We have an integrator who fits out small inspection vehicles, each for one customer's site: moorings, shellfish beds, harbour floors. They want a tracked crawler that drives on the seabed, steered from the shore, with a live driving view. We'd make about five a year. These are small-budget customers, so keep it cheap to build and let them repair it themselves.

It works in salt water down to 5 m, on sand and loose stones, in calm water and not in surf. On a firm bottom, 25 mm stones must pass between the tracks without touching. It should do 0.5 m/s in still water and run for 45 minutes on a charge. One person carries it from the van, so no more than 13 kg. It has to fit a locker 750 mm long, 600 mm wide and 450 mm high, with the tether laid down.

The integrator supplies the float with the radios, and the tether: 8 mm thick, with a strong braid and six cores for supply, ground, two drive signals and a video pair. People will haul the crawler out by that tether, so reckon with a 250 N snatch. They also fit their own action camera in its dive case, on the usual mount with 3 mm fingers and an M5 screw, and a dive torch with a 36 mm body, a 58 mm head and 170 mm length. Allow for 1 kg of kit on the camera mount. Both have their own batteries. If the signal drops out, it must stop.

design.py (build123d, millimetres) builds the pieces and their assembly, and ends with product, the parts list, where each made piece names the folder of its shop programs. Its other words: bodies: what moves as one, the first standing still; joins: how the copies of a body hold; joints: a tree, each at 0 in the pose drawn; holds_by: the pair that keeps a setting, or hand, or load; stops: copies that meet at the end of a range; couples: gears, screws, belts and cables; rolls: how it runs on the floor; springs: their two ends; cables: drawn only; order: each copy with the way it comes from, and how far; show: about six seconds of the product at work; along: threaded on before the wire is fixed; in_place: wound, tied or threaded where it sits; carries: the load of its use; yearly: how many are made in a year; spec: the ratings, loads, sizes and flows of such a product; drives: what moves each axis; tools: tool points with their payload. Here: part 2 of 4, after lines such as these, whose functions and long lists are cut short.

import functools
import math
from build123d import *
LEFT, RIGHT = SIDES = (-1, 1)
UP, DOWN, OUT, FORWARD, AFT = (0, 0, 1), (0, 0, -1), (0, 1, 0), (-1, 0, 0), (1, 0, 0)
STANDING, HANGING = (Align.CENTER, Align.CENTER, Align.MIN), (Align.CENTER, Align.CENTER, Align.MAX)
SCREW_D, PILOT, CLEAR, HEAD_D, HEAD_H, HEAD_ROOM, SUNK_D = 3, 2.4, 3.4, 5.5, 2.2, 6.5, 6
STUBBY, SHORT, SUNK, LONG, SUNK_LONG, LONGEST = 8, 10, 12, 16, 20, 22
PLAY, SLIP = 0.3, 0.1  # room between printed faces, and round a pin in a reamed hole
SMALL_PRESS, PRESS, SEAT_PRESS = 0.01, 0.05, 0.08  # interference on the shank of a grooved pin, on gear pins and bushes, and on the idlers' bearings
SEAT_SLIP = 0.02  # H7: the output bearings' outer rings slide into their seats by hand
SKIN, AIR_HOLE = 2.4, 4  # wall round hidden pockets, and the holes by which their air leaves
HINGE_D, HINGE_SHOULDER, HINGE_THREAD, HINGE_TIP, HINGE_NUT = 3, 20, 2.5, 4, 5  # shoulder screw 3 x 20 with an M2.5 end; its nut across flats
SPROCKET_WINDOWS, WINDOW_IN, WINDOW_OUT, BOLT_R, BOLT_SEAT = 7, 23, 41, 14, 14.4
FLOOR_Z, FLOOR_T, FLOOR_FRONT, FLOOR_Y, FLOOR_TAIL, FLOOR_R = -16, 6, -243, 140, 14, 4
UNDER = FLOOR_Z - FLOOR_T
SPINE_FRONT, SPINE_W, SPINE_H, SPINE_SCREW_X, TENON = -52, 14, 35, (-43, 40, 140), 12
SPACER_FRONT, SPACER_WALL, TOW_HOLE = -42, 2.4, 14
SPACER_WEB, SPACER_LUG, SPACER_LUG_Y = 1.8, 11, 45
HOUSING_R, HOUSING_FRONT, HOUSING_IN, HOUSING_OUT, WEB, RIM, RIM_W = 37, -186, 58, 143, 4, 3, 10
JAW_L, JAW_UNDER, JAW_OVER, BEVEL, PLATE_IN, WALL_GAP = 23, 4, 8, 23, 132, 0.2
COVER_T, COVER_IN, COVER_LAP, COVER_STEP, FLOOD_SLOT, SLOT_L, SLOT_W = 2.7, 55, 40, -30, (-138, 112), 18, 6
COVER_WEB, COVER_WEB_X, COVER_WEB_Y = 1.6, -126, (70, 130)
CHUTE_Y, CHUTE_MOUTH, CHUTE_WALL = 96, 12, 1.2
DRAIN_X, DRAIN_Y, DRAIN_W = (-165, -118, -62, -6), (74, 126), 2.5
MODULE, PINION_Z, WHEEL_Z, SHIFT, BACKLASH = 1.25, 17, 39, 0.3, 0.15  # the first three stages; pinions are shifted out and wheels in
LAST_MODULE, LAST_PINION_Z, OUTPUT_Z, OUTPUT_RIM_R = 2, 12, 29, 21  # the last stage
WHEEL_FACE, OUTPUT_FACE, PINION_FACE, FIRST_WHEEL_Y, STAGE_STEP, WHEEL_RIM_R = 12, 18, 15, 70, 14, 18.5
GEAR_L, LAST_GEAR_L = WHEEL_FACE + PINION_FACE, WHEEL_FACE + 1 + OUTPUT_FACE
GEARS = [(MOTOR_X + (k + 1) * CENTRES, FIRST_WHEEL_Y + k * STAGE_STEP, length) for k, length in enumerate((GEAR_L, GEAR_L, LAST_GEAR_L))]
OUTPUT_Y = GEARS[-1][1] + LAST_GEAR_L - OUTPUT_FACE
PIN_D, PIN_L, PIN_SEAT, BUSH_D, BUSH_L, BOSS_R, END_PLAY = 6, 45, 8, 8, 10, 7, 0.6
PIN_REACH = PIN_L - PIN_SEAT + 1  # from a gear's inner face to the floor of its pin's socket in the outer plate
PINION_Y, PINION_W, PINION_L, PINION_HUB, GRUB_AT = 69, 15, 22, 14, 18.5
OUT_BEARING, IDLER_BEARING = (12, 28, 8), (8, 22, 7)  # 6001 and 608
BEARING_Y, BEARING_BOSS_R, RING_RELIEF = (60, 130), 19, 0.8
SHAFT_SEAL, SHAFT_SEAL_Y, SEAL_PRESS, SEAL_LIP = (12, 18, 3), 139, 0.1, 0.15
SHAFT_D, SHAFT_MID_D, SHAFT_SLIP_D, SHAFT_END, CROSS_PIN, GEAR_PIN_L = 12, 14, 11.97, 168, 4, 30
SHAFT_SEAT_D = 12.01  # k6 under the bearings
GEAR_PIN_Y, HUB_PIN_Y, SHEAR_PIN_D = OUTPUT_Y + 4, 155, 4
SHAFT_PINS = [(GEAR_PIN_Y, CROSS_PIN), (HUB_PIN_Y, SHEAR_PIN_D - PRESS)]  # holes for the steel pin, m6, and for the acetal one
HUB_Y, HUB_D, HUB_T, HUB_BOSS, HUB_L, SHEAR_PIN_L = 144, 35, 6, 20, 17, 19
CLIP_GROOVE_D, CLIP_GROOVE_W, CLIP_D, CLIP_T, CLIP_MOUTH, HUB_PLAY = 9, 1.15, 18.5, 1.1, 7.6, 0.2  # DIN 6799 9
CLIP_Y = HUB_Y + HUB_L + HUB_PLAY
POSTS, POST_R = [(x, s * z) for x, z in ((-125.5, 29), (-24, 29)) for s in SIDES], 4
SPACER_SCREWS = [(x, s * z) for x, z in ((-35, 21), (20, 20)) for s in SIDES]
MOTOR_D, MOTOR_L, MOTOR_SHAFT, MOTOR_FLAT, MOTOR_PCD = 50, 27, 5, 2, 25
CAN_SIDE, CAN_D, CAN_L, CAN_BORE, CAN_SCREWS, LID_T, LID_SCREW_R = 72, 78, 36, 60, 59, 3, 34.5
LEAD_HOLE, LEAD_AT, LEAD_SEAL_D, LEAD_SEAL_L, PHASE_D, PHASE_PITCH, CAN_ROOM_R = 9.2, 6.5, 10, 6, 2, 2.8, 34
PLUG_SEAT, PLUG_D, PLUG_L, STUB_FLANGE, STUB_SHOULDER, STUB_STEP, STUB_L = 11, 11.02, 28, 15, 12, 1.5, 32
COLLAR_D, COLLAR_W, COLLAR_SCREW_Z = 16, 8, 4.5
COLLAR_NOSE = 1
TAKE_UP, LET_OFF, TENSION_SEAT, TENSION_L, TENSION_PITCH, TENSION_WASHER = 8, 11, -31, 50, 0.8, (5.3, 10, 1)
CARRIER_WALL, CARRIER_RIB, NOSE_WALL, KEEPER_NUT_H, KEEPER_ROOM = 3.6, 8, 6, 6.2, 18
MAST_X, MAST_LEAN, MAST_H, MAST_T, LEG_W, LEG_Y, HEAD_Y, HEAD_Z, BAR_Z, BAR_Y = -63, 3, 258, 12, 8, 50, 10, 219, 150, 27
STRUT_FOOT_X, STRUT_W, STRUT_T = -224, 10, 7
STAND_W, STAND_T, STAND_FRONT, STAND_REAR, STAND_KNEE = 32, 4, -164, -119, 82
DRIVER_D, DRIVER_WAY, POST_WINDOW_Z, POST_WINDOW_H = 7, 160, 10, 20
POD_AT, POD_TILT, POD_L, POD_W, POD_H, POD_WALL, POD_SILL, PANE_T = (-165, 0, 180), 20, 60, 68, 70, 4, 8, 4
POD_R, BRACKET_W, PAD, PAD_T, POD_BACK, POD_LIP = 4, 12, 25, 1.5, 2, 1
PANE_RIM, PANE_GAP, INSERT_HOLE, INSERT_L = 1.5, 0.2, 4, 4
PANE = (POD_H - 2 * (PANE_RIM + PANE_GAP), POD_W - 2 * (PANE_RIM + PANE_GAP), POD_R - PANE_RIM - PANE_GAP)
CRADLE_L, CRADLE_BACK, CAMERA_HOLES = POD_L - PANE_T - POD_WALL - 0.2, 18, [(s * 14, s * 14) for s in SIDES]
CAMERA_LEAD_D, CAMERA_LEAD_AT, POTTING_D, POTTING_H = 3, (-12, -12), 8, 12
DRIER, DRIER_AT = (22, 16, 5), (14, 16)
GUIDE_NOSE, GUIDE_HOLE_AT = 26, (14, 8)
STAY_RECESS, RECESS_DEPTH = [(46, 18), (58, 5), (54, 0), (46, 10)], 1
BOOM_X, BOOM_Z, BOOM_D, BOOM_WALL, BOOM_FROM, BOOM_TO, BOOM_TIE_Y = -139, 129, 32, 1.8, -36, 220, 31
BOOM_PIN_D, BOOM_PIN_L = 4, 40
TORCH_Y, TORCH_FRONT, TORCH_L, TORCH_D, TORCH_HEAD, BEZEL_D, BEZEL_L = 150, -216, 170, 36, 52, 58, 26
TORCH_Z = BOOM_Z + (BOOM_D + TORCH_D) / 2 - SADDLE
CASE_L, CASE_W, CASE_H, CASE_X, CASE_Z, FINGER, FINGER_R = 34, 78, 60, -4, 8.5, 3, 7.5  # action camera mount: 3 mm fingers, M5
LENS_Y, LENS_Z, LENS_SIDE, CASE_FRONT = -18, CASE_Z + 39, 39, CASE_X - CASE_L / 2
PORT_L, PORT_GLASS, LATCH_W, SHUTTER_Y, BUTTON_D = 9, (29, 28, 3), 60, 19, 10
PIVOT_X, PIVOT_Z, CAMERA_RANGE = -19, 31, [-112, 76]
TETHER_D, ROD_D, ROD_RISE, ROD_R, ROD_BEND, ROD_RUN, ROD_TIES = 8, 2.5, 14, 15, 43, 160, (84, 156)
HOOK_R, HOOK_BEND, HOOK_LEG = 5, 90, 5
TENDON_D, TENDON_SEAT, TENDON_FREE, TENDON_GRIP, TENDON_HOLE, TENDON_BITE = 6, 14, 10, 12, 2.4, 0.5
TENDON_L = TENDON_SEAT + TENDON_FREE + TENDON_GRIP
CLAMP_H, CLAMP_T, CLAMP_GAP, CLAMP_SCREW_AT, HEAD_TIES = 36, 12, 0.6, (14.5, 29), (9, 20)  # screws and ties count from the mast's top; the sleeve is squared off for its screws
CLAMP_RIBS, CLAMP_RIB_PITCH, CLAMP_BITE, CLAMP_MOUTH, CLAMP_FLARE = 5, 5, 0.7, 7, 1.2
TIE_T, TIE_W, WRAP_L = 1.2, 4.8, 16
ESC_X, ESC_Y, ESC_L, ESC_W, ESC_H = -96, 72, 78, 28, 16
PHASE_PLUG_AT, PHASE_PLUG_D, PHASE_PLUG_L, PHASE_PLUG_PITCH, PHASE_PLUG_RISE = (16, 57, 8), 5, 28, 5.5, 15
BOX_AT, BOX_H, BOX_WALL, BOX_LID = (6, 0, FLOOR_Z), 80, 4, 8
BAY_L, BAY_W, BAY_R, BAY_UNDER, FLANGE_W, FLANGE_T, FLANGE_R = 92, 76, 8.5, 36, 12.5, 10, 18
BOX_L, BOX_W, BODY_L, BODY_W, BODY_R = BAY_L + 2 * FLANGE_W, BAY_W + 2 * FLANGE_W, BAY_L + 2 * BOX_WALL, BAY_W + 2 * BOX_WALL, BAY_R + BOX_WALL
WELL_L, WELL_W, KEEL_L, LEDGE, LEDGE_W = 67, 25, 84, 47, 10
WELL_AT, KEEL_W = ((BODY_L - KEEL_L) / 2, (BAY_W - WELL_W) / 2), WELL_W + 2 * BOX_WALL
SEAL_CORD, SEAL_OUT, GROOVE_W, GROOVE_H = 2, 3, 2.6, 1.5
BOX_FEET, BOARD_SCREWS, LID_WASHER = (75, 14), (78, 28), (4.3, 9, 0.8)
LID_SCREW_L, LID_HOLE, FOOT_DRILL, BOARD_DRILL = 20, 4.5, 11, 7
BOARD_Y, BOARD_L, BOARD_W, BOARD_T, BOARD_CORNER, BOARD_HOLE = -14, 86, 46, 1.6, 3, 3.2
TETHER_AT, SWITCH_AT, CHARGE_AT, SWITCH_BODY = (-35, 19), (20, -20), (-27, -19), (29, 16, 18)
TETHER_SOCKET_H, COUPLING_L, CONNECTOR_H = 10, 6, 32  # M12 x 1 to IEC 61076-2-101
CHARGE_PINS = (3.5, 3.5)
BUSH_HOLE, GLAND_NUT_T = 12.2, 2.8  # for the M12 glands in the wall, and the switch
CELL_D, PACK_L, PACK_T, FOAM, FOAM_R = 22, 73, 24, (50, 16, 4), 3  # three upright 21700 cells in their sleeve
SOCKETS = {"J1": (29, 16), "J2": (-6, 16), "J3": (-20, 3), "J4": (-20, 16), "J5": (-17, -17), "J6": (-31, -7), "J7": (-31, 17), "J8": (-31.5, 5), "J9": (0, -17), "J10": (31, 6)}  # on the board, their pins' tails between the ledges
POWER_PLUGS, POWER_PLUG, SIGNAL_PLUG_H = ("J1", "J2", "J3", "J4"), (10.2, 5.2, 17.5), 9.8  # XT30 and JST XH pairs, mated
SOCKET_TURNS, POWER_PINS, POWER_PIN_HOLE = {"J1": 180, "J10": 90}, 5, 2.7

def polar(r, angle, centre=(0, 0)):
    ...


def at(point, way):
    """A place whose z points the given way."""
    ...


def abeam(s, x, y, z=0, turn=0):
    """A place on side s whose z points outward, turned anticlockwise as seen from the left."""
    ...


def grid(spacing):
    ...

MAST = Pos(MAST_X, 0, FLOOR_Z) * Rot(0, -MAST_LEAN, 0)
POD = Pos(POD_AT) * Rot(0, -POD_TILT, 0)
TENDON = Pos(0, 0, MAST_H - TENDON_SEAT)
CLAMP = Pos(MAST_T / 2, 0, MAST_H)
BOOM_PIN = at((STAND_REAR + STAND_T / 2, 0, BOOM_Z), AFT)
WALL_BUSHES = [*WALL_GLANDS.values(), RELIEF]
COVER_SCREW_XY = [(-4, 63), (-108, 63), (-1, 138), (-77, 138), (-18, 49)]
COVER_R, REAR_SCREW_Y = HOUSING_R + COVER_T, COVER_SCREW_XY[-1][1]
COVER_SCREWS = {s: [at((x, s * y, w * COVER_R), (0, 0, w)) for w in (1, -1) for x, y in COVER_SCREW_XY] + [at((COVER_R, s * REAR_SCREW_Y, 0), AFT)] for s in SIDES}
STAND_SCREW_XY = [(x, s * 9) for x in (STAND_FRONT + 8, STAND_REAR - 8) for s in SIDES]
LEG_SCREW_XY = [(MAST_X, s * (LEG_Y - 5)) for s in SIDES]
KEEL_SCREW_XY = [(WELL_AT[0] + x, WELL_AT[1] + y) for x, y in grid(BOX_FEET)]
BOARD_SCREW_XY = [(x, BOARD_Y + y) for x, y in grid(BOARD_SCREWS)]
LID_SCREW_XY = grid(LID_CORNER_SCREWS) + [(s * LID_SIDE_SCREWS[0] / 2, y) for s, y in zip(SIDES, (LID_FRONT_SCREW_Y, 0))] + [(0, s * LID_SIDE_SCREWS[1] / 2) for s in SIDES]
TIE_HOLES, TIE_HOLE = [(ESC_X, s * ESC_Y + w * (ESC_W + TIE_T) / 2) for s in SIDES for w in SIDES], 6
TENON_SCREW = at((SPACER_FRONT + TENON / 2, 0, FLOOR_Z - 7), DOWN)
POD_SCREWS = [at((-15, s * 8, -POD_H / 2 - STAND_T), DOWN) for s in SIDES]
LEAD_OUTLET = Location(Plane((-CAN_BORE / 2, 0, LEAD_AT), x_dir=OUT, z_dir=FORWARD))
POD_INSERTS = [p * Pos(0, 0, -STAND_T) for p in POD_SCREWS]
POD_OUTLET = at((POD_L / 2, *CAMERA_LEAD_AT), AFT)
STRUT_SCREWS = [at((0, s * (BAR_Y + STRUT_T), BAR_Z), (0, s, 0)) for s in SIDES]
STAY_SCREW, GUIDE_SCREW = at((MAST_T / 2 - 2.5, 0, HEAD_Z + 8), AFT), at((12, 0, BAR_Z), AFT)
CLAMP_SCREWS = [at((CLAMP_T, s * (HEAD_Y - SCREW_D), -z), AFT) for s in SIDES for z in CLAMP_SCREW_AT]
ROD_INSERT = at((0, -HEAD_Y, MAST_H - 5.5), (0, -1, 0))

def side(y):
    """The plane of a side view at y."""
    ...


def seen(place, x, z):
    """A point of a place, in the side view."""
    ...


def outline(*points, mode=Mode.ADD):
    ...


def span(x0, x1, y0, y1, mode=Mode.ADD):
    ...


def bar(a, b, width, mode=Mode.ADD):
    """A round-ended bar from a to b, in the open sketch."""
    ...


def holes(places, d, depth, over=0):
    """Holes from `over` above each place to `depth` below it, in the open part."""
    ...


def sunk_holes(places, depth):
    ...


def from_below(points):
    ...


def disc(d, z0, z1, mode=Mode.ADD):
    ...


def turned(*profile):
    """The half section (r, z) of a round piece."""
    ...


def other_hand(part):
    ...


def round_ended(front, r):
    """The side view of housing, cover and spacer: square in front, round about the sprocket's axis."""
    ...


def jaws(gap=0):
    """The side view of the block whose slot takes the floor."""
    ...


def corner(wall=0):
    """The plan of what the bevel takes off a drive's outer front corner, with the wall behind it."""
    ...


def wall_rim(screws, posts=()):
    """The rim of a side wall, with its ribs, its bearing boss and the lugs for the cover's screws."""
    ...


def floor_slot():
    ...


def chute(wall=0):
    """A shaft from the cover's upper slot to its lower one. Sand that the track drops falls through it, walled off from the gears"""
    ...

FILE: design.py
@functools.cache
def make_housing_plate_right():
    inside = HOUSING_OUT - SKIN
    with BuildPart() as plate:
        extrude(side(inside) * round_ended(HOUSING_FRONT, HOUSING_R), SKIN, dir=OUT)
        add(chute(CHUTE_WALL))
        add(chute(), mode=Mode.SUBTRACT)
        extrude(corner(RIM), HOUSING_R, both=True)
        extrude(side(PLATE_IN) * jaws(WALL_GAP), -BEVEL, dir=OUT, mode=Mode.SUBTRACT)
        extrude(side(PLATE_IN) * wall_rim(COVER_SCREW_XY[2:4]), HOUSING_OUT - PLATE_IN, dir=OUT)
        for z, way in ((FLOOR_Z + JAW_OVER, UP), (UNDER - JAW_UNDER, DOWN)):  # the jaws stand out of the bevel
            extrude(Pos(0, 0, z) * corner(), 2 * HOUSING_R, dir=way, mode=Mode.SUBTRACT)
        seat = at((0, BEARING_Y[1], 0), (0, -1, 0))
        with Locations(seat):
            Cylinder(BEARING_BOSS_R, PLATE_IN - BEARING_Y[1], align=HANGING)
        for x, y, length in GEARS:  # bosses for the gear pins
            end = at((x, y + length + END_PLAY / 2, 0), (0, -1, 0))
            with Locations(end):
                Cone(BOSS_R + 1.5, BOSS_R - 1, inside - end.position.Y, align=HANGING)
                Cone(PIN_D / 2, PIN_D / 2 + 0.5, 0.5, align=HANGING, mode=Mode.SUBTRACT)
            holes([end], PIN_D + SLIP, y + PIN_REACH - end.position.Y)
        extrude(floor_slot(), HOUSING_OUT, dir=OUT, mode=Mode.SUBTRACT)
        holes([seat], OUT_BEARING[1] + SEAT_SLIP, OUT_BEARING[2] + PLAY)  # end play, so that the plate's screws do not load the balls
        holes([seat], OUT_BEARING[1] - 5, SHAFT_SEAL_Y - BEARING_Y[1])
        holes([seat], SHAFT_SEAL[1], SHAFT_SEAL_Y + SHAFT_SEAL[2] - BEARING_Y[1])
        holes([seat], SHAFT_D + 1, HOUSING_OUT - BEARING_Y[1])  # with the hub's flange, it keeps stones off the seal's lip
        with Locations(seat):
            Cone(OUT_BEARING[1] / 2 - 0.5, OUT_BEARING[1] / 2 + 0.5, 1, align=HANGING, mode=Mode.SUBTRACT)
        sunk_holes([at((x, HOUSING_OUT, z), OUT) for x, z in POSTS], SKIN)
        holes(COVER_SCREWS[RIGHT], PILOT, SUNK + 1)
    return plate.part


def make_housing_plate_left():
    return other_hand(make_housing_plate_right())


@functools.cache
def make_housing_cover_right():
    with BuildPart() as cover:
        for front, y in ((HOUSING_FRONT, COVER_IN), (COVER_STEP, COVER_LAP)):
            with BuildSketch(side(y)):
                add(round_ended(front, COVER_R))
                add(round_ended(front, HOUSING_R), mode=Mode.SUBTRACT)
            extrude(amount=HOUSING_OUT - y, dir=OUT)
        (inner, outer), step = COVER_WEB_Y, COVER_T - COVER_WEB
        for y, r in ((inner, HOUSING_R - step), (inner + 2 * step, HOUSING_R + step), (outer - 2 * step, HOUSING_R + step), (outer, HOUSING_R - step)):
            with BuildSketch(side(y)):  # thinner between the walls
                add(round_ended(COVER_WEB_X, r))
        loft(ruled=True, mode=Mode.SUBTRACT)
        with BuildSketch(Plane.XY):  # flood slot
            with Locations(FLOOD_SLOT):
                SlotOverall(SLOT_L, SLOT_W, rotation=90)
        extrude(amount=COVER_R, mode=Mode.SUBTRACT)
        with BuildSketch(Plane.XY):  # the sand chute's outlet, and the gear room's drains, which are wider than any other way in
            bar((FLOOD_SLOT[0], CHUTE_Y + SLOT_W), (FLOOD_SLOT[0], PLATE_IN - SLOT_W / 2), SLOT_W)
            for x in DRAIN_X:
                bar(*[(x, y) for y in DRAIN_Y], DRAIN_W)
        extrude(amount=-COVER_R, mode=Mode.SUBTRACT)
        extrude(corner(), COVER_R, both=True, mode=Mode.SUBTRACT)
        sunk_holes(COVER_SCREWS[RIGHT], COVER_T + 1)
    return cover.part


def make_housing_cover_left():
    return other_hand(make_housing_cover_right())


def make_rear_spacer():
    lap_x = COVER_SCREW_XY[-1][0]
    with BuildPart() as spacer:
        with BuildSketch(Plane.XZ):
            add(round_ended(SPACER_FRONT, HOUSING_R))
            add(round_ended(SPACER_FRONT + SPACER_WALL, HOUSING_R - SPACER_WALL), mode=Mode.SUBTRACT)  # it floods
            bar((HOUSING_R - 8, 0), (HOUSING_R - 4, 0), 7)
            for s in SIDES:
                bar((lap_x, s * (HOUSING_R - 8)), (lap_x, s * (HOUSING_R - 4)), 7)
            for x, z in SPACER_SCREWS:
                bar((x, z), (SPACER_FRONT + 4, z) if x < 0 else polar(HOUSING_R - 4, math.degrees(math.atan2(z, x))), 7)
        extrude(amount=HOUSING_IN, both=True)
        for y, inset in ((-SPACER_LUG_Y, SPACER_LUG), (SPACER_LUG - SPACER_LUG_Y, 0), (SPACER_LUG_Y - SPACER_LUG, 0), (SPACER_LUG_Y, SPACER_LUG)):
            with BuildSketch(side(y)):  # the screws' lugs run out toward the middle
                add(round_ended(SPACER_FRONT + SPACER_WEB + inset, HOUSING_R - SPACER_WEB - inset))
        loft(ruled=True, mode=Mode.SUBTRACT)
        with BuildSketch(Plane.XY.offset(-HOUSING_R)):  # block for the spine
            flank = [(SPACER_FRONT, SPINE_W / 2 + 3 + TENON), (SPACER_FRONT + TENON, SPINE_W / 2 + 3)]
            outline(*[(x, -y) for x, y in flank], *flank[::-1])
        extrude(amount=HOUSING_R + FLOOR_Z + TENON + 3, dir=UP)
        with BuildSketch(Plane.XZ):  # mortise for the spine
            span(SPACER_FRONT, SPACER_FRONT + TENON, FLOOR_Z, FLOOR_Z + TENON + PLAY)
        extrude(amount=(SPINE_W + PLAY) / 2, both=True, mode=Mode.SUBTRACT)
        holes([Pos(0, 0, HOUSING_R + 1)], TOW_HOLE, 2 * HOUSING_R + 2)
        holes([at((x, s * HOUSING_IN, z), (0, s, 0)) for s in SIDES for x, z in SPACER_SCREWS], PILOT, SHORT)
        holes(COVER_SCREWS[LEFT] + COVER_SCREWS[RIGHT], PILOT, LONG)
        holes([TENON_SCREW], CLEAR, 8)
        holes([TENON_SCREW], HEAD_ROOM, 0, HOUSING_R)
    return spacer.part


def make_motor_can():
    """Its square end, on z = 0, lies on the housing."""
    with BuildPart() as can:
        with BuildSketch():
            RectangleRounded(CAN_SIDE, CAN_SIDE, 5)
        with BuildSketch(Plane.XY.offset(CAN_L)):
            with BuildLine():
                for k in range(4):
                    CenterArc((0, 0), CAN_D / 2, 90 * k - 25, 50)
                    CenterArc((0, 0), CAN_D / 2, 90 * k + 25, 40)
            make_face()
        loft(ruled=True)
        wide, neck = CAN_SIDE / 2, CAN_L - SHORT + LID_T - 1
        revolve(turned((0, 0), (CAN_ROOM_R, 0), (CAN_ROOM_R, neck - CAN_ROOM_R + CAN_BORE / 2), (CAN_BORE / 2, neck), (CAN_BORE / 2, CAN_L), (0, CAN_L)), Axis.Z, mode=Mode.SUBTRACT)
        holes([at((x, y, 0), DOWN) for x, y in grid((CAN_SCREWS, CAN_SCREWS))], PILOT, SHORT - WEB + 1)
        holes([Pos(*polar(LID_SCREW_R, 30 + 60 * k), CAN_L) for k in range(6)], PILOT, CAN_L - neck)
        with BuildSketch():  # rib for the seal round the motor's leads
            span(-wide + 0.5, -CAN_BORE / 2, -LEAD_HOLE / 2 - 2, LEAD_HOLE / 2 + 2)
        extrude(amount=LEAD_AT + LEAD_HOLE / 2 + 2, dir=UP)
        holes([LEAD_OUTLET], LEAD_HOLE, 0, CAN_D / 2)
    return can.part


def make_can_lid():
    with BuildPart() as lid:
        with BuildSketch():
            Circle(CAN_D / 2)
            with PolarLocations(LID_SCREW_R, 6, 30):
                Circle(CLEAR / 2, mode=Mode.SUBTRACT)
        extrude(amount=LID_T)
    return lid.part


@functools.cache
def gear_outline(module, teeth, shift):
    """Involute spur teeth at 20 degrees, the first one on +x."""
    pitch_r, pressure = module * teeth / 2, math.radians(20)
    base_r, root_r, tip_r = pitch_r * math.cos(pressure), pitch_r + (shift - 1.25) * module, pitch_r + (shift + 1) * module
    thickness = module * (math.pi / 2 + 2 * shift * math.tan(pressure)) - BACKLASH

    def half_tooth(r):
        roll = math.acos(min(base_r / r, 1))
        return math.degrees(thickness / (2 * pitch_r) + math.tan(pressure) - pressure - math.tan(roll) + roll)

    start = max(base_r, root_r)
    radii = [start + (tip_r - start) * k / 4 for k in range(5)]
    with BuildSketch() as gear:
        with BuildLine():
            for k in range(teeth):
                a, step = 360 * k / teeth, 360 / teeth
                for s in SIDES:
                    Spline(*[polar(r, a + s * half_tooth(r)) for r in radii])
                    if start - root_r > 0.1:
                        Line(polar(root_r, a + s * half_tooth(start)), polar(start, a + s * half_tooth(start)))
                foot = root_r if start - root_r > 0.1 else start
                ThreePointArc(polar(tip_r, a - half_tooth(tip_r)), polar(tip_r, a), polar(tip_r, a + half_tooth(tip_r)))
                ThreePointArc(polar(foot, a + half_tooth(start)), polar(foot, a + step / 2), polar(foot, a + step - half_tooth(start)))
        make_face()
    return gear.sketch


def make_motor_pinion():
    with BuildPart() as pinion:
        extrude(gear_outline(MODULE, PINION_Z, SHIFT), PINION_W, dir=UP)
        disc(PINION_HUB, PINION_W, PINION_L)
        disc(MOTOR_SHAFT, 0, PINION_L, Mode.SUBTRACT)
        holes([at((0, PINION_HUB / 2, GRUB_AT), OUT)], 3, PINION_HUB / 2)  # M3
    return pinion.part


def wheel_and_pinion(module, teeth, length):
    with BuildPart() as gear:
        extrude(gear_outline(MODULE, WHEEL_Z, -SHIFT), WHEEL_FACE, dir=UP)
        extrude(Pos(0, 0, WHEEL_FACE) * gear_outline(module, teeth, SHIFT), length - WHEEL_FACE, dir=UP)
        revolve(turned((BOSS_R, 0), (WHEEL_RIM_R, 0), (WHEEL_RIM_R, WHEEL_FACE - WEB), (BOSS_R + 1, WHEEL_FACE - WEB)), Axis.Z, mode=Mode.SUBTRACT)
        seat = (BUSH_D - PRESS) / 2
        half = [(0, 0), (BUSH_D / 2 + 0.4, 0), (seat, 0.4), (seat, BUSH_L + 1), (PIN_D / 2 + 0.5, BUSH_L + 1.3)]  # a land keeps the bushes apart
        revolve(turned(*half, *[(r, length - z) for r, z in half[::-1]]), Axis.Z, mode=Mode.SUBTRACT)
    return gear.part


def make_compound_gear():
    return wheel_and_pinion(MODULE, PINION_Z, GEAR_L)


def make_last_compound_gear():
    return wheel_and_pinion(LAST_MODULE, LAST_PINION_Z, LAST_GEAR_L)


def make_output_gear():
    length = BEARING_Y[1] - OUTPUT_Y - PLAY
    with BuildPart() as gear:
        extrude(gear_outline(LAST_MODULE, OUTPUT_Z, -SHIFT), OUTPUT_FACE, dir=UP)
        disc(2 * OUTPUT_RIM_R, OUTPUT_FACE / 2, OUTPUT_FACE, Mode.SUBTRACT)
        disc(16.5, OUTPUT_FACE / 2, length)
        revolve(turned((0, 0), (SHAFT_D / 2 + 0.6, 0), (SHAFT_D / 2 + 0.1, 0.5), (SHAFT_D / 2 + 0.1, length), (0, length)), Axis.Z, mode=Mode.SUBTRACT)
        Box(GEAR_PIN_L + PLAY, CROSS_PIN + PLAY, GEAR_PIN_Y - OUTPUT_Y + CROSS_PIN / 2 + PLAY, rotation=(0, 0, 45), align=STANDING, mode=Mode.SUBTRACT)  # the cross pin drives in this slot
    return gear.part


def output_shaft_profile():
    """z is the distance from the crawler's centre plane."""
    seat, mid, slip, (inner, outer), width = SHAFT_SEAT_D / 2, SHAFT_MID_D / 2, SHAFT_SLIP_D / 2, BEARING_Y, OUT_BEARING[2]
    return [(seat - 0.5, inner), (seat, inner + 0.5), (seat, inner + width), (mid, inner + width), (mid, OUTPUT_Y), (seat, OUTPUT_Y),
            (seat, outer + width), (slip, outer + width + 1), (slip, SHAFT_END - 0.5), (slip - 0.5, SHAFT_END)]


def make_output_shaft():
    with BuildPart() as shaft:
        revolve(turned((0, BEARING_Y[0]), *output_shaft_profile(), (0, SHAFT_END)), Axis.Z)
        with BuildSketch(Plane.XZ):  # groove for the hub's clip
            span(CLIP_GROOVE_D / 2, SHAFT_D, CLIP_Y, CLIP_Y + CLIP_GROOVE_W)
        revolve(axis=Axis.Z, mode=Mode.SUBTRACT)
        for y, d in SHAFT_PINS:
            holes([at((*polar(SHAFT_D, 45), y), (1, 1, 0))], d, 2 * SHAFT_D)
    return shaft.part


def sprocket_hub_profile():
    return [(HUB_D / 2, 0), (HUB_D / 2, HUB_T - 0.5), (HUB_D / 2 - 0.5, HUB_T), (HUB_BOSS / 2, HUB_T), (HUB_BOSS / 2, HUB_L - 0.5), (HUB_BOSS / 2 - 0.5, HUB_L)]


def make_sprocket_hub():
    with BuildPart() as hub:
        revolve(turned((SHAFT_D / 2, 0), *sprocket_hub_profile(), (SHAFT_D / 2, HUB_L)), Axis.Z)
        holes([Pos(*polar(BOLT_R, 90 * k), HUB_T) for k in range(4)], 3, HUB_T)  # M3
        holes([at((*polar(HUB_BOSS, 45), HUB_PIN_Y - HUB_Y), (1, 1, 0))], SHEAR_PIN_D, 2 * HUB_BOSS)
    return hub.part


def make_shear_pin():
    """Acetal, through hub and shaft, and kept in by the sprocket. It carries the torque to which the controller holds a stall.

    The shock of a sudden jam shears it before the gears or their housing give way. The hub then runs free behind its clip.
    """
    with BuildPart() as pin:
        disc(SHEAR_PIN_D, 0, SHEAR_PIN_L)
    return pin.part


# ---------------------------------------------------------------- mast

def make_mast_frame():
    with BuildPart() as frame:
        with BuildSketch(Plane.YZ):
            for s in SIDES:
                outline((s * LEG_Y, -1), (s * HEAD_Y, HEAD_Z + 15), (s * (HEAD_Y - LEG_W), HEAD_Z + 15), (s * (LEG_Y - LEG_W), -1))
                span(s * (LEG_Y - 12), s * (LEG_Y + 2), -1, 12)
            span(-BAR_Y, BAR_Y, BAR_Z - MAST_T / 2, BAR_Z + MAST_T / 2)
            span(-HEAD_Y, HEAD_Y, HEAD_Z, MAST_H)
        extrude(amount=MAST_T / 2, both=True)
        chamfer(frame.edges().group_by(Axis.Z)[-1], 1.5)
        split(bisect_by=Plane(Rot(0, MAST_LEAN, 0)), keep=Keep.TOP)  # the feet stand flat on the floor
        holes([MAST.inverse() * p for p in from_below(LEG_SCREW_XY)] + STRUT_SCREWS + [GUIDE_SCREW], PILOT, LONG + 2)
        holes([STAY_SCREW], CLEAR, MAST_T)
        holes([STAY_SCREW], HEAD_ROOM, 0, MAST_T)
        holes([CLAMP * p for p in CLAMP_SCREWS], PILOT, CLAMP_T + MAST_T)
        holes([TENDON], TENDON_D + PLAY, 0, TENDON_SEAT)
        holes([ROD_INSERT], 4, 5)
        holes([ROD_INSERT], 3.2, HEAD_Y)
    return frame.part


def make_mast_strut():
    top = seen(MAST, 0, BAR_Z)
    with BuildPart() as strut:
        with BuildSketch(Plane.XZ):
            bar((STRUT_FOOT_X, FLOOR_Z + 8), top, STRUT_W)
            span(STRUT_FOOT_X - 6, STRUT_FOOT_X + 10, FLOOR_Z, FLOOR_Z + 12)
            with Locations(top):
                Circle(CLEAR / 2, mode=Mode.SUBTRACT)
        extrude(amount=STRUT_T / 2, both=True)
        holes(from_below([(STRUT_FOOT_X, 0)]), PILOT, LONG + 1)
    return strut.part


def make_camera_stand():
    """A truss: two posts, two diagonals, the pod's shelf and the boom's eye."""
    shelf = [seen(POD, x, -(POD_H + STAND_T) / 2) for x in (-24, 32)]
    knee, foot = (STAND_REAR, STAND_KNEE), (STAND_FRONT, FLOOR_Z + 9)
    with BuildPart() as stand:
        with BuildSketch(Plane.XZ) as truss:
            span(STAND_FRONT - 4, STAND_REAR + 4, FLOOR_Z, FLOOR_Z + 12)
            for a, b in ((foot, shelf[0]), shelf, (shelf[0], knee), (knee, foot), ((STAND_REAR, foot[1]), (STAND_REAR, BOOM_Z + 8)), ((STAND_REAR, BOOM_Z + 8), shelf[1])):
                bar(a, b, STAND_T)
            with Locations((BOOM_X, BOOM_Z)):
                Circle(BOOM_D / 2 + 3)
            fillet([v for v in truss.vertices() if math.dist((v.X, v.Y), knee) < 3 * STAND_T], 1.5)
        extrude(amount=STAND_W / 2, both=True)
        holes([abeam(RIGHT, BOOM_X, STAND_W / 2, BOOM_Z)], BOOM_D + 0.4, STAND_W)
        holes(from_below(STAND_SCREW_XY), PILOT, LONG + 1)
        holes([BOOM_PIN], BOOM_PIN_D - SMALL_PRESS, BOOM_PIN_L + 1.5)
        holes([POD * p for p in POD_SCREWS], CLEAR, 2 * STAND_T)
        holes([POD * p for p in POD_SCREWS], DRIVER_D, 0, DRIVER_WAY)  # a straight driver reaches the pod's screws through the rear post and both diagonals
        with BuildSketch(Plane((shelf[0][0], 0, shelf[0][1]), x_dir=OUT, z_dir=(knee[0] - shelf[0][0], 0, knee[1] - shelf[0][1])).offset(11)):
            with Locations(*[(p.position.Y, 0) for p in POD_SCREWS]):
                Rectangle(DRIVER_D + 0.5, STAND_T + 0.4)
        extrude(amount=11, mode=Mode.SUBTRACT)
        with BuildSketch(Plane.YZ.offset(STAND_REAR)):  # windows in the rear post take off the holes' feather edges
            with Locations(*[(p.position.Y, POST_WINDOW_Z) for p in POD_SCREWS]):
                Ellipse(DRIVER_D / 2 + 0.25, POST_WINDOW_H / 2)
        extrude(amount=STAND_T / 2, both=True, mode=Mode.SUBTRACT)
    return stand.part


def pod_room(gap=0):
    with BuildSketch() as room:
        with Locations((0, (POD_SILL - POD_WALL) / 2)):
            RectangleRounded(POD_W - 2 * POD_WALL - gap, POD_H - POD_WALL - POD_SILL - gap, 4)
    return room.sketch


def make_camera_pod():
    front = Plane.YZ.offset(-POD_L / 2)
    with BuildPart() as pod:
        with BuildSketch(front):
            RectangleRounded(POD_W, POD_H, POD_R)
        extrude(amount=POD_L)
        with BuildSketch(front.offset(POD_L - POD_BACK)):  # the back stands proud at the top and the sides
            with Locations((0, POD_LIP / 2)):
                RectangleRounded(POD_W + 2 * POD_LIP, POD_H + POD_LIP, POD_LIP)
        extrude(amount=POD_BACK)
        extrude(front * pod_room(), POD_L - POD_WALL, dir=AFT, mode=Mode.SUBTRACT)
        with BuildSketch(front):  # the window is bonded into this rebate
            RectangleRounded(POD_W - 2 * PANE_RIM, POD_H - 2 * PANE_RIM, POD_R - PANE_RIM)
        extrude(amount=PANE_T, mode=Mode.SUBTRACT)
        holes(POD_INSERTS, INSERT_HOLE + SLIP, INSERT_L + 0.6)  # the inserts are bonded in without stress, and 3.4 of wall stays over them
        with Locations(POD_OUTLET):  # the camera's lead is potted in this cup
            Cylinder(POTTING_D / 2 + 2, POTTING_H + 2, align=HANGING)
        holes([POD_OUTLET], CAMERA_LEAD_D + PLAY, POTTING_H + 2)
        holes([POD_OUTLET], POTTING_D, POTTING_H)
    return pod.part


def make_pod_window():
    with BuildPart() as pane:
        with BuildSketch():
            RectangleRounded(*PANE)
        extrude(amount=PANE_T)
    return pane.part


def make_camera_cradle():
    """The blue frame behind the window. It stands on the pod's back wall, z toward the window."""
    with BuildPart() as cradle:
        extrude(pod_room(0.5), CRADLE_L, dir=UP)
        chamfer(cradle.edges().group_by(Axis.Z)[0], 0.6)
        with BuildSketch(Plane.XY.offset(CRADLE_BACK)):
            RectangleRounded(42, 40, 2)
        extrude(amount=CRADLE_L, mode=Mode.SUBTRACT)
        holes([Pos(x, y, CRADLE_BACK) for x, y in CAMERA_HOLES], PILOT, SHORT)
        with BuildSketch():  # way for the lead
            bar((-12, 12), (12, -12), 16)
        extrude(amount=CRADLE_BACK, mode=Mode.SUBTRACT)
        with Locations(DRIER_AT):  # pocket for the silica gel
            Box(*(size + PLAY for size in DRIER), align=STANDING, mode=Mode.SUBTRACT)
    return cradle.part


def make_pod_stay():
    """The upper blue bracket, from the pod's back to the mast head."""
    with BuildPart() as stay:
        with BuildSketch(Plane.XZ) as profile:
            outline(seen(POD, POD_L / 2, 32), seen(POD, POD_L / 2, 18), seen(POD, 44, 10), seen(POD, 53, -9), seen(MAST, -MAST_T / 2 - 14, HEAD_Z + 3), seen(MAST, -MAST_T / 2, HEAD_Z + 3), seen(MAST, -MAST_T / 2, HEAD_Z + 13), seen(POD, 44, 31))
            fillet(profile.vertices(), 1.5)
        extrude(amount=BRACKET_W / 2, both=True)
        with BuildSketch(*[side(s * BRACKET_W / 2) for s in SIDES]):  # a recess in each face
            outline(*[seen(POD, x, z) for x, z in STAY_RECESS])
        extrude(amount=RECESS_DEPTH, both=True, mode=Mode.SUBTRACT)
        holes([MAST * STAY_SCREW], PILOT, LONG + 1)
    return stay.part


def make_tether_guide():
    """The lower blue bracket: it straddles the mast's cross bar and keeps the tether to one side of it."""
    half = MAST_T / 2
    with BuildPart() as guide:
        with BuildSketch(Plane.XZ) as profile:
            outline((-26, 6), (-half - 4, -half), (20, -half), (GUIDE_NOSE, 3), (14, 22), (-24, 30))
            fillet(profile.vertices(), 2)
            span(-half - PLAY, half, -half, half, Mode.SUBTRACT)
            with Locations(GUIDE_HOLE_AT):
                Circle(CLEAR / 2, mode=Mode.SUBTRACT)
        extrude(amount=BRACKET_W / 2, both=True)
        screw = [Pos(0, 0, -BAR_Z) * GUIDE_SCREW]
        holes(screw, CLEAR, MAST_T)
        holes(screw, HEAD_ROOM, 0, 30)
    return guide.part

def make_torch_boom():
    """Along y, through the origin."""
    with BuildPart() as boom:
        with BuildSketch(side(BOOM_FROM)):
            Circle(BOOM_D / 2)
            Circle(BOOM_D / 2 - BOOM_WALL, mode=Mode.SUBTRACT)
        extrude(amount=BOOM_TO - BOOM_FROM, dir=OUT)
        holes([at((BOOM_D / 2, 0, 0), AFT)], BOOM_PIN_D + SLIP, BOOM_D)
        holes([Pos(0, TORCH_Y + s * (TORCH_D + TIE_T) / 2, BOOM_D / 2) for s in SIDES], TIE_HOLE, BOOM_D)
        holes([at((BOOM_D / 2, TORCH_Y, TORCH_Z - BOOM_Z), AFT)], TORCH_D, BOOM_D)
    return boom.part


def make_tether_clamp():
    """The grey sleeve behind the mast's head, from the head's top down. Four screws squeeze the tether between its ribs and the head.

    The crawler is lifted by it: 110 N, and 250 N in a snatch. Neither the rod nor the connector takes any of that.
    """
    r = TETHER_D / 2
    ribs = [-CLAMP_MOUTH - CLAMP_RIB_PITCH * (k + 1) for k in range(CLAMP_RIBS)]
    flank = [(r + CLAMP_FLARE, 0), (r, -CLAMP_MOUTH), *[p for z in ribs for p in ((r, z + 1.2), (r - CLAMP_BITE, z + 0.5), (r - CLAMP_BITE, z - 0.5), (r, z - 1.2))], (r, -CLAMP_H)]
    with BuildPart() as clamp:
        with BuildSketch():
            span(CLAMP_GAP, CLAMP_T, -HEAD_Y, HEAD_Y)
        extrude(amount=-CLAMP_H)
        chamfer(clamp.edges().filter_by(Axis.X), 2)
        revolve(Pos(r, 0, 0) * turned((0, 0), *flank, (0, -CLAMP_H)), Axis((r, 0, 0), UP), mode=Mode.SUBTRACT)  # the ribbed groove, flared at its mouth
        with BuildSketch(Plane.YZ):
            outline(*flank, *[(-y, z) for y, z in flank[::-1]])
        extrude(amount=r, dir=AFT, mode=Mode.SUBTRACT)
        holes(CLAMP_SCREWS, CLEAR, CLAMP_T)
    return clamp.part


def make_rod_tendon():
    """TPU of 95 Shore A. It holds the rod up, and folds under a few newtons at the rod's tip, so that the tether pulls at the mast's head."""
    with BuildPart() as tendon:
        disc(TENDON_D, 0, TENDON_L)
        holes([Pos(0, 0, TENDON_L)], TENDON_HOLE, TENDON_GRIP)
    return tendon.part


def make_tether_rod():
    """Spring-hard wire that holds the slack tether clear of the tracks."""
    knee = polar(ROD_R, 180 - ROD_BEND, (ROD_R, ROD_RISE))
    (x, z), (dx, dz) = polar(ROD_RUN, 90 - ROD_BEND, knee), polar(1, 90 - ROD_BEND)
    with BuildPart() as rod:
        with BuildLine(Plane.XZ) as path:
            Line((0, 0), (0, ROD_RISE))
            ThreePointArc((0, ROD_RISE), polar(ROD_R, 180 - ROD_BEND / 2, (ROD_R, ROD_RISE)), knee)
            Line(knee, (x, z))
        with BuildLine(Plane((x, 0, z), x_dir=(dx, 0, dz), z_dir=(-dz, 0, dx))) as hook:  # it keeps the ties on, and turns the cut end away from the jacket
            arc = [polar(HOOK_R, a - 90, (0, HOOK_R)) for a in (0, HOOK_BEND / 2, HOOK_BEND)]
            ThreePointArc(*arc)
            Line(arc[-1], polar(HOOK_LEG, HOOK_BEND, arc[-1]))
        with BuildSketch():
            Circle(ROD_D / 2)
        sweep(path=Wire(path.line.edges() + hook.line.edges()))
    return rod.part


# ---------------------------------------------------------------- battery box

def seal_ring(width):
    """A band along the O-ring's centre line."""
    with BuildSketch() as ring:
        for out, mode in ((SEAL_OUT + width / 2, Mode.ADD), (SEAL_OUT - width / 2, Mode.SUBTRACT)):
            RectangleRounded(BAY_L + 2 * out, BAY_W + 2 * out, BAY_R + out, mode=mode)
    return ring.sketch


def box_pockets():
    """Middle, length, width and floor of the bay, of the room under the board, and of the pack's well."""
    return [((0, 0), BAY_L, BAY_W, LEDGE), ((0, 0), BAY_L - 2 * LEDGE_W, BAY_W, BAY_UNDER + BOX_WALL), (WELL_AT, WELL_L, WELL_W, BOX_WALL)]


def make_battery_box():
    with BuildPart() as box:
        for middle, length, width, r, z in ((WELL_AT, KEEL_L, KEEL_W, BODY_R, 0), ((0, 0), BODY_L, BODY_W, BODY_R, BAY_UNDER), ((0, 0), BOX_L, BOX_W, FLANGE_R, BOX_H - FLANGE_T)):
            with BuildSketch(Plane.XY.offset(z)), Locations(middle):
                RectangleRounded(length, width, r)
            extrude(amount=BOX_H - z)
        for middle, length, width, z in box_pockets():
            with BuildSketch(Plane.XY.offset(z)), Locations(middle):
                RectangleRounded(length, width, BAY_R)
            extrude(amount=BOX_H, mode=Mode.SUBTRACT)
        extrude(Pos(0, 0, BOX_H) * seal_ring(GROOVE_W), GROOVE_H, dir=DOWN, mode=Mode.SUBTRACT)
        holes([Pos(x, y, BOX_H) for x, y in LID_SCREW_XY], 4, FLANGE_T)  # M4
        holes([Pos(x, y, LEDGE) for x, y in BOARD_SCREW_XY], PILOT, BOARD_DRILL)
        holes([at((x, y, 0), DOWN) for x, y in KEEL_SCREW_XY], PILOT, FOOT_DRILL)
        holes(WALL_BUSHES, BUSH_HOLE, BOX_WALL)
    return box.part


def make_box_lid():
    with BuildPart() as lid:
        with BuildSketch():
            RectangleRounded(BOX_L, BOX_W, FLANGE_R)
        extrude(amount=BOX_LID)
        for points, d in ((LID_SCREW_XY, LID_HOLE), ([TETHER_AT], 16), ([CHARGE_AT], 12), ([SWITCH_AT], BUSH_HOLE)):  # M16 x 1.5 for the tether's socket, M12 x 1.5 for the charger's
            holes([Pos(x, y, BOX_LID) for x, y in points], d, BOX_LID)
    return lid.part


def make_battery_pad():  # 4 mm of foam, squeezed to 3 between pack and lid
    with BuildPart() as pad:
        with BuildSketch():
            RectangleRounded(*FOAM[:2], FOAM_R)
        extrude(amount=FOAM[2])
    return pad.part


def board_outline():
    x, y, c = BOARD_L / 2, BOARD_W / 2, BOARD_CORNER
    return [(x, c - y), (x, y - c), (x - c, y), (c - x, y), (-x, y - c), (-x, c - y), (c - x, -y), (x - c, -y)]


def make_power_board():
    with BuildPart() as board:
        with BuildSketch():
            outline(*board_outline())
            with Locations(*grid(BOARD_SCREWS)):
                Circle(BOARD_HOLE / 2, mode=Mode.SUBTRACT)
            with Locations(*[SOCKETS[name] for name in POWER_PLUGS]), GridLocations(POWER_PINS, 0, 2, 1):
                Circle(POWER_PIN_HOLE / 2, mode=Mode.SUBTRACT)
        extrude(amount=BOARD_T)
    return board.part


# ---------------------------------------------------------------- bought parts

def hexagon(flats, z):
    with BuildSketch(Plane.XY.offset(z)) as shape:
        RegularPolygon(flats / 2, 6, major_radius=False)
    return shape.sketch


def make_button_screw(length):
    with BuildPart() as screw:
        r = SCREW_D / 2
        revolve(turned((0, -length), (r - 0.5, -length), (r, 1 - length), (r, 0), (HEAD_D / 2, 0), (HEAD_D / 2, 1.2), (1.8, HEAD_H), (0, HEAD_H)), Axis.Z)
        extrude(hexagon(2, HEAD_H), -1.5, mode=Mode.SUBTRACT)
    return screw.part


def make_hinge_screw():
    """The links turn on its plain shoulder. Its nut is drawn tight against the shoulder's end, and leaves the ear free."""
    with BuildPart() as screw:
        r, tip, end = HINGE_D / 2, HINGE_THREAD / 2, -HINGE_SHOULDER - HINGE_TIP
        revolve(turned((0, end), (tip, end), (tip, -HINGE_SHOULDER), (r, -HINGE_SHOULDER), (r, 0), (r + 1, 0), (r + 1, 1.4), (r + 0.5, 2), (0, 2)), Axis.Z)
        extrude(hexagon(2, 2), -1.4, mode=Mode.SUBTRACT)
    return screw.part


def make_lock_nut(d):
    flats, height, collar, top = {HINGE_THREAD: (HINGE_NUT, 2, 4.7, 2.75), 5: (8, 4.7, 7.5, KEEPER_NUT_H)}[d]  # ISO 10511
    with BuildPart() as nut:
        extrude(hexagon(flats, 0), height)
        disc(collar, height, top)
        disc(d, 0, top, Mode.SUBTRACT)
    return nut.part


def make_pod_screw():
    """ISO 7380 M3 x 8."""
    with BuildPart() as screw:
        revolve(turned((0, -STUBBY), (1.5, -STUBBY), (1.5, 0), (2.85, 0), (2.85, 0.3), (2.4, 1), (1.3, 1.65), (0, 1.65)), Axis.Z)
        extrude(hexagon(2, 1.65), -1, mode=Mode.SUBTRACT)
    return screw.part


def make_sunk_screw(length):
    with BuildPart() as screw:
        r = SCREW_D / 2
        revolve(turned((0, -length), (r - 0.5, -length), (r, 1 - length), (r, r - SUNK_D / 2), (SUNK_D / 2, 0), (0, 0)), Axis.Z)
        extrude(hexagon(2, 0), -1.3, mode=Mode.SUBTRACT)
    return screw.part


def make_cap_screw(d, length):
    head, key = {3: (5.5, 2.5), 4: (7, 3)}[d]  # ISO 4762
    with BuildPart() as screw:
        disc(d, -length, 0)
        disc(head, 0, d)
        extrude(hexagon(key, d), -0.55 * d, mode=Mode.SUBTRACT)
    return screw.part


def make_tension_screw():
    """ISO 4017 M5. The track's pull keeps its head on the carrier's nose, where a ratchet spanner reaches it from between the tracks."""
    with BuildPart() as screw:
        disc(5, -TENSION_L, 0)
        extrude(hexagon(8, 0), 3.5)
    return screw.part


def make_set_screw(d, length):
    with BuildPart() as screw:
        disc(d, -length, 0)
        extrude(hexagon(d / 2, 0), -d / 2, mode=Mode.SUBTRACT)
    return screw.part


def make_dowel(d, length):
    with BuildPart() as pin:
        disc(d, 0, length)
        chamfer(pin.edges().filter_by(GeomType.CIRCLE), d / 10)
    return pin.part


def make_ring(bore, outside, width):
    with BuildPart() as ring:
        disc(outside, 0, width)
        disc(bore, 0, width, Mode.SUBTRACT)
    return ring.part


def make_sealed_ring(shoulder, outside, width):
    """A 2RS bearing's outer ring with its two seals, whose lips run on the inner ring's shoulder."""
    lip, rim = shoulder / 2 + 0.03, outside / 2 - 1.5
    half = [(lip + 0.3, 1.2), (lip, 1.2), (lip, 0.4), (rim, 0.4), (rim, 0), (outside / 2, 0)]
    with BuildPart() as ring:
        revolve(turned(*half, *[(r, width - z) for r, z in half[::-1]]), Axis.Z)
    return ring.part


def make_shaft_seal():
    """Its lip faces the sprocket and presses on the shaft."""
    bore, outside, width = SHAFT_SEAL
    lip, rim = bore / 2 - SEAL_LIP, (outside + SEAL_PRESS) / 2
    with BuildPart() as seal:
        revolve(turned((lip + 1, 0), (rim, 0), (rim, width - 0.4), (rim - 0.4, width), (rim - 1.2, width), (rim - 1.2, 1), (lip + 1.4, 1), (lip + 0.8, width - 0.3), (lip, width - 0.6)), Axis.Z)
    return seal.part


def make_hub_clip():
    with BuildPart() as clip:
        with BuildSketch():
            Circle(CLIP_D / 2)
            Circle(CLIP_GROOVE_D / 2, mode=Mode.SUBTRACT)
            span(0, CLIP_D, -CLIP_MOUTH / 2, CLIP_MOUTH / 2, Mode.SUBTRACT)
        extrude(amount=CLIP_T)
    return clip.part


def make_insert():
    with BuildPart() as insert:
        disc(4, -4, 0)
        disc(3, -4, 0, Mode.SUBTRACT)
    return insert.part


def make_collar():
    """Its nose bears on the inner ring alone, and keeps it off the bearing's seal."""
    with BuildPart() as collar:
        disc(STUB_SHOULDER, 0, COLLAR_NOSE)
        disc(COLLAR_D, COLLAR_NOSE, COLLAR_W)
        disc(IDLER_BEARING[0], 0, COLLAR_W, Mode.SUBTRACT)
        holes([at((COLLAR_D / 2, 0, COLLAR_SCREW_Z), AFT)], 4, COLLAR_D / 2)
    return collar.part


def make_motor_stator():
    with BuildPart() as stator:
        disc(34, -5, 0)
        disc(14, 3.1 - MOTOR_L, -5)
        with BuildSketch(Plane.XY.offset(-8)):  # twelve wound teeth
            Circle(21)
            with PolarLocations(16, 12, 15):
                Rectangle(12, 1.6, mode=Mode.SUBTRACT)
        extrude(amount=-14)
        disc(MOTOR_SHAFT + 0.06, -MOTOR_L, 0, Mode.SUBTRACT)
        holes([Pos(*polar(MOTOR_PCD / 2, 45 + 90 * k), 0) for k in range(4)], 3, 5)
    return stator.part


def make_motor_rotor():
    end = PINION_Y + PINION_L - HOUSING_IN
    with BuildPart() as rotor:
        disc(MOTOR_D, -MOTOR_L, -7)
        disc(43, 3 - MOTOR_L, -7, Mode.SUBTRACT)
        holes([Pos(*polar(14, 60 * k), 3 - MOTOR_L) for k in range(6)], 9, 3)
        disc(MOTOR_SHAFT, -MOTOR_L, end)
        disc(8, 0.1, 0.8)
        with Locations((0, MOTOR_FLAT + 1, end)):
            Box(MOTOR_SHAFT, 2, 10, align=HANGING, mode=Mode.SUBTRACT)
    return rotor.part


def make_speed_controller():
    with BuildPart() as controller:
        with Locations((6, 0, 3)):
            Box(ESC_L - 22, ESC_W - 5, 8, align=STANDING)
            Box(30, ESC_W - 10, ESC_H - 3, align=STANDING)  # the heat sink lies open to the water
        with Locations(*[(12 - ESC_L / 2, s * 5.5, 8) for s in SIDES]):
            Cylinder(4.5, 16, rotation=(0, 90, 0))
    return controller.part


def make_controller_potting():
    with BuildPart() as potting:
        Box(ESC_L, ESC_W, ESC_H, align=STANDING)
        fillet(potting.edges().filter_by_position(Axis.Z, 1, ESC_H), 2)
        add(make_speed_controller(), mode=Mode.SUBTRACT)
    return potting.part


def make_phase_plug():
    """A mated pair of bullets. The sleeve shrinks down onto both wires, and its glue seals it; its colour tells the phase."""
    half = [(0, PHASE_PLUG_L / 2), (PHASE_D / 2 + 0.5, PHASE_PLUG_L / 2), (PHASE_D / 2 + 0.5, PHASE_PLUG_L / 2 - 3), (PHASE_PLUG_D / 2, PHASE_PLUG_L / 2 - 5)]
    with BuildPart() as plug:
        revolve(turned(*half, *[(r, -z) for r, z in half[::-1]]), Axis.Z)
    return plug.part


def make_lead_seal():
    with BuildPart() as seal:
        disc(LEAD_SEAL_D, 0, LEAD_SEAL_L)
        holes([Pos(k * PHASE_PITCH, 0, LEAD_SEAL_L) for k in (-1, 0, 1)], PHASE_D, LEAD_SEAL_L)
    return seal.part


def make_battery():
    with BuildPart() as pack:
        with BuildSketch():
            with Locations((0, (PACK_T - CELL_D) / 2)):
                SlotOverall(3 * CELL_D, CELL_D)
            span(-15, 15, -PACK_T / 2, 0)  # protection board
        extrude(amount=PACK_L)
    return pack.part


def make_power_plug():
    """Header and plug; the round side keys them."""
    length, width, height = POWER_PLUG
    with BuildPart() as plug:
        with BuildSketch() as plan:
            Rectangle(length, width)
            fillet(plan.vertices().group_by(Axis.X)[0], 2)
        extrude(amount=height)
    return plug.part


def make_signal_plug(poles):
    with BuildPart() as plug:
        with Locations((0, -0.5, 0)):
            Box(2.5 * poles + 2.4, 5.75, 7, align=STANDING)
            Box(2.5 * poles + 0.7, 4.1, SIGNAL_PLUG_H, align=STANDING)
    return plug.part


def make_gland_nut():
    with BuildPart() as nut:
        extrude(hexagon(15, 0), GLAND_NUT_T)
        disc(12, 0, GLAND_NUT_T, Mode.SUBTRACT)
    return nut.part


def make_relief_valve():
    """It stays in the wall: gas from the pack lifts it, in the water or on charge, and the vacuum for the leak test is drawn through it."""
    with BuildPart() as valve:
        disc(12, -BOX_LID, 0)
        extrude(hexagon(17, 0), 5)
        disc(15, 5, 12)
        disc(7, -BOX_LID, 3, Mode.SUBTRACT)
        holes([at((*polar(7.5, 90 * k), 8), (*polar(1, 90 * k), 0)) for k in range(4)], 3.5, 3)
    return valve.part


def make_silica_gel():
    with BuildPart() as sachet:
        Box(*DRIER, align=STANDING)
        fillet(sachet.edges(), 2)
    return sachet.part


def make_lid_seal():
    with BuildPart() as seal:
        with BuildSketch(mode=Mode.PRIVATE) as line:
            RectangleRounded(BAY_L + 2 * SEAL_OUT, BAY_W + 2 * SEAL_OUT, BAY_R + SEAL_OUT)
        with BuildSketch(Plane.XZ):
            with Locations((BAY_L / 2 + SEAL_OUT, 0)):
                Circle(SEAL_CORD / 2)
        sweep(path=line.sketch.wire())
    return seal.part


def make_tie_pad():
    with BuildPart() as pad:
        with BuildSketch():
            RectangleRounded(PAD, PAD, 1.5)
        extrude(amount=PAD_T)
        Box(10, 10, PAD_T + 3, align=STANDING)
        with Locations((0, 0, PAD_T)):
            Box(10, 5.5, 1.8, align=STANDING, mode=Mode.SUBTRACT)
    return pad.part


def make_gland(d, cable):
    flats, height = {12: (15, 22), 16: (19, 25)}[d]
    with BuildPart() as gland:
        revolve(turned((0, -8), (d / 2, -8), (d / 2, 5.5), (flats / 2 + 0.9, 5.5), (flats / 2 + 0.9, height - 6), (d / 2, height), (0, height)), Axis.Z)
        extrude(hexagon(flats, 0), 3.5)
        disc(cable, -8, height, Mode.SUBTRACT)
    return gland.part


def make_tether_socket():
    with BuildPart() as outlet:
        disc(16, -BOX_LID, 0)
        extrude(hexagon(19, 0), TETHER_SOCKET_H - COUPLING_L)
        disc(15, 0, TETHER_SOCKET_H)
        holes([Pos(0, 0, TETHER_SOCKET_H)], 12, COUPLING_L + 1)
    return outlet.part


def make_tether_connector():
    """Moulded onto the tether. With it unscrewed, the lid comes off and the tether stays rigged."""
    with BuildPart() as connector:
        revolve(turned((0, -COUPLING_L), (6, -COUPLING_L), (6, 0), (7.5, 0), (7.5, 8), (6.5, 8), (6.5, 22), (TETHER_D / 2 + 1, CONNECTOR_H), (0, CONNECTOR_H)), Axis.Z)
    return connector.part


def make_charging_socket():
    with BuildPart() as inlet:
        disc(12, -BOX_LID, 0)
        extrude(hexagon(15, 0), 4)
        disc(14, 4, 14)  # screw cap
        with Locations(*[(x, y, -BOX_LID) for x, y in grid(CHARGE_PINS)]):
            Cylinder(0.8, 3, align=HANGING)
    return inlet.part


def make_main_switch():
    with BuildPart() as switch:
        Box(*SWITCH_BODY, align=HANGING)
        disc(12, 0, BOX_LID + 4)
    return switch.part


def make_switch_boot():
    with BuildPart() as boot:
        extrude(hexagon(16, 0), 5)
        revolve(turned((0, 5), (6.5, 5), (3.5, 10), (3, 19), (0, 20)), Axis.Z)
        disc(12, 0, 4.5, Mode.SUBTRACT)
    return boot.part


def make_driving_camera():
    with BuildPart() as camera:
        Box(34, 34, 1.6, align=STANDING)  # 28 mm hole pattern of board cameras
        Box(17, 17, 12, align=STANDING)
        disc(12, 12, 22)
        disc(15, 22, 30)
        disc(10, 29, 30, Mode.SUBTRACT)
        holes([Pos(x, y, 1.6) for x, y in CAMERA_HOLES], 3.2, 1.6)
    return camera.part


def finger(root):
    with BuildSketch() as view:
        Circle(FINGER_R)
        span(-FINGER_R, FINGER_R, 0, root)
        Circle(2.6, mode=Mode.SUBTRACT)
    return view.sketch


def make_camera_buckle():
    with BuildPart() as buckle:
        with BuildSketch():
            RectangleRounded(54, 40, 11)
        extrude(amount=4)
        with BuildSketch(Plane.XY.offset(4)):
            with Locations((6, 0)):
                RectangleRounded(42, 34, 4)
            for s in SIDES:
                span(-4, 27, s * 7, s * 10, Mode.SUBTRACT)
        extrude(amount=6)
        extrude(Pos(PIVOT_X, 0, PIVOT_Z) * (Plane.XZ * finger(2 - PIVOT_Z)), 2.5 * FINGER, both=True)
        with Locations(*[(PIVOT_X, s * FINGER, PIVOT_Z) for s in SIDES]):
            Box(20, FINGER, 19, mode=Mode.SUBTRACT)
    return buckle.part


def make_action_camera():
    with BuildPart() as camera:
        with Locations((CASE_X, 0, CASE_Z + CASE_H / 2)):
            Box(CASE_L - 7, CASE_W - 12, CASE_H - 11)
        fillet(camera.edges().filter_by(Axis.X), 6)
        with Locations(at((CASE_FRONT, LENS_Y, LENS_Z), AFT)):  # lens
            Cylinder(12, 6, align=STANDING)
    return camera.part


def make_dive_case():
    with BuildPart() as case:
        with Locations((CASE_X, 0, CASE_Z)):
            Box(CASE_L, CASE_W, CASE_H, align=STANDING)
        fillet(case.edges().filter_by(Axis.X), 9)
        fillet(case.faces().filter_by(Axis.X).edges(), 2)
        with BuildSketch(Plane.YZ.offset(CASE_X + CASE_L / 2 - 5)), Locations((0, CASE_Z + CASE_H / 2)):  # seam of the back door
            Rectangle(CASE_W + 2, CASE_H + 2)
            RectangleRounded(CASE_W - 1.2, CASE_H - 1.2, 8.4, mode=Mode.SUBTRACT)
        extrude(amount=0.6, mode=Mode.SUBTRACT)
        with Locations((CASE_X, CASE_W / 2, CASE_Z + 22)):  # mode button
            Cylinder(BUTTON_D / 2, 8, rotation=(90, 0, 0))
        with Locations((CASE_X, SHUTTER_Y, CASE_Z + CASE_H)):  # shutter button
            Cylinder(BUTTON_D / 2, 5, align=STANDING)
        with Locations(*[(CASE_X + CASE_L / 2 - 4, s * 19, CASE_Z) for s in SIDES]):  # the door's hinge
            Cylinder(2.5, 16, rotation=(90, 0, 0))
        with Locations(*[(CASE_X, -CASE_W / 2, CASE_Z + z) for z in (12, 19, 26, 33)]):  # grip ribs
            Box(22, 2, 1.5)
        for s in SIDES:
            extrude(side(s * FINGER) * finger(CASE_Z + 1), FINGER / 2, both=True)
        add(make_action_camera(), mode=Mode.SUBTRACT)
    return case.part


def make_lens_port():
    with BuildPart() as port:
        with BuildSketch(Plane.YZ.offset(CASE_FRONT)):
            with Locations((LENS_Y, LENS_Z)):
                RectangleRounded(LENS_SIDE, LENS_SIDE, 7)
        extrude(amount=-PORT_L)
        chamfer(port.edges().group_by(Axis.X)[0], 1)
        with BuildSketch(Plane.YZ.offset(CASE_FRONT)), Locations((LENS_Y, LENS_Z)):
            RectangleRounded(*PORT_GLASS)
        extrude(amount=-PORT_L, mode=Mode.SUBTRACT)
    return port.part


def make_port_glass():
    with BuildPart() as glass:
        with BuildSketch(Plane.YZ.offset(CASE_FRONT - PORT_L + 1)), Locations((LENS_Y, LENS_Z)):
            RectangleRounded(*PORT_GLASS)
        extrude(amount=2)
    return glass.part


def make_case_latch():
    top, rear = CASE_Z + CASE_H, CASE_X + CASE_L / 2
    with BuildPart() as latch:
        with BuildSketch(Plane.XZ) as profile:
            outline((CASE_FRONT + 2, top), (rear, top), (rear, top - 4), (rear + 2.5, top - 4), (rear + 2.5, top + 5), (CASE_FRONT + 2, top + 5))
            fillet(profile.vertices().group_by(Axis.Y)[-1], 4)
        extrude(amount=LATCH_W / 2, both=True)
        holes([Pos(CASE_X, SHUTTER_Y, top)], BUTTON_D + 2, 0, 5)
    return latch.part


def make_thumb_screw():
    with BuildPart() as screw:
        revolve(turned((0, -20), (2.5, -20), (2.5, 0), (5.5, 0), (5.5, 24), (10, 32), (10, 42), (0, 42)), Axis.Z)
        holes([Pos(*polar(13, 60 + 120 * k), 42) for k in range(3)], 13, 18)
    return screw.part


def make_dome_nut():
    with BuildPart() as nut:
        extrude(hexagon(8, 0), 4)
        revolve(turned((0, 4), (3.8, 4), (3.8, 6.2), (3.3, 8.1), (1.9, 9.5), (0, 10)), Axis.Z)
        disc(5, 0, 6, Mode.SUBTRACT)
    return nut.part


def make_torch():
    """The lens lies on z = 0, the tail toward +z."""
    head, body = TORCH_HEAD / 2, TORCH_D / 2
    with BuildPart() as torch:
        revolve(turned((0, 5), (head, 5), (head, 52), (body, 62), (body, TORCH_L - 24), (body + 2, TORCH_L - 22), (body + 2, TORCH_L - 2), (body, TORCH_L), (0, TORCH_L)), Axis.Z)
    return torch.part


def make_torch_bezel():
    with BuildPart() as bezel:
        disc(BEZEL_D, 0, BEZEL_L)
        fillet(bezel.edges().filter_by(GeomType.CIRCLE), 2.5)
        disc(TORCH_HEAD, 5, BEZEL_L, Mode.SUBTRACT)
        disc(TORCH_HEAD - 3, 0, 5, Mode.SUBTRACT)
    return bezel.part


def make_torch_lens():
    with BuildPart() as lens:
        disc(TORCH_HEAD - 3, 1, 5)
    return lens.part
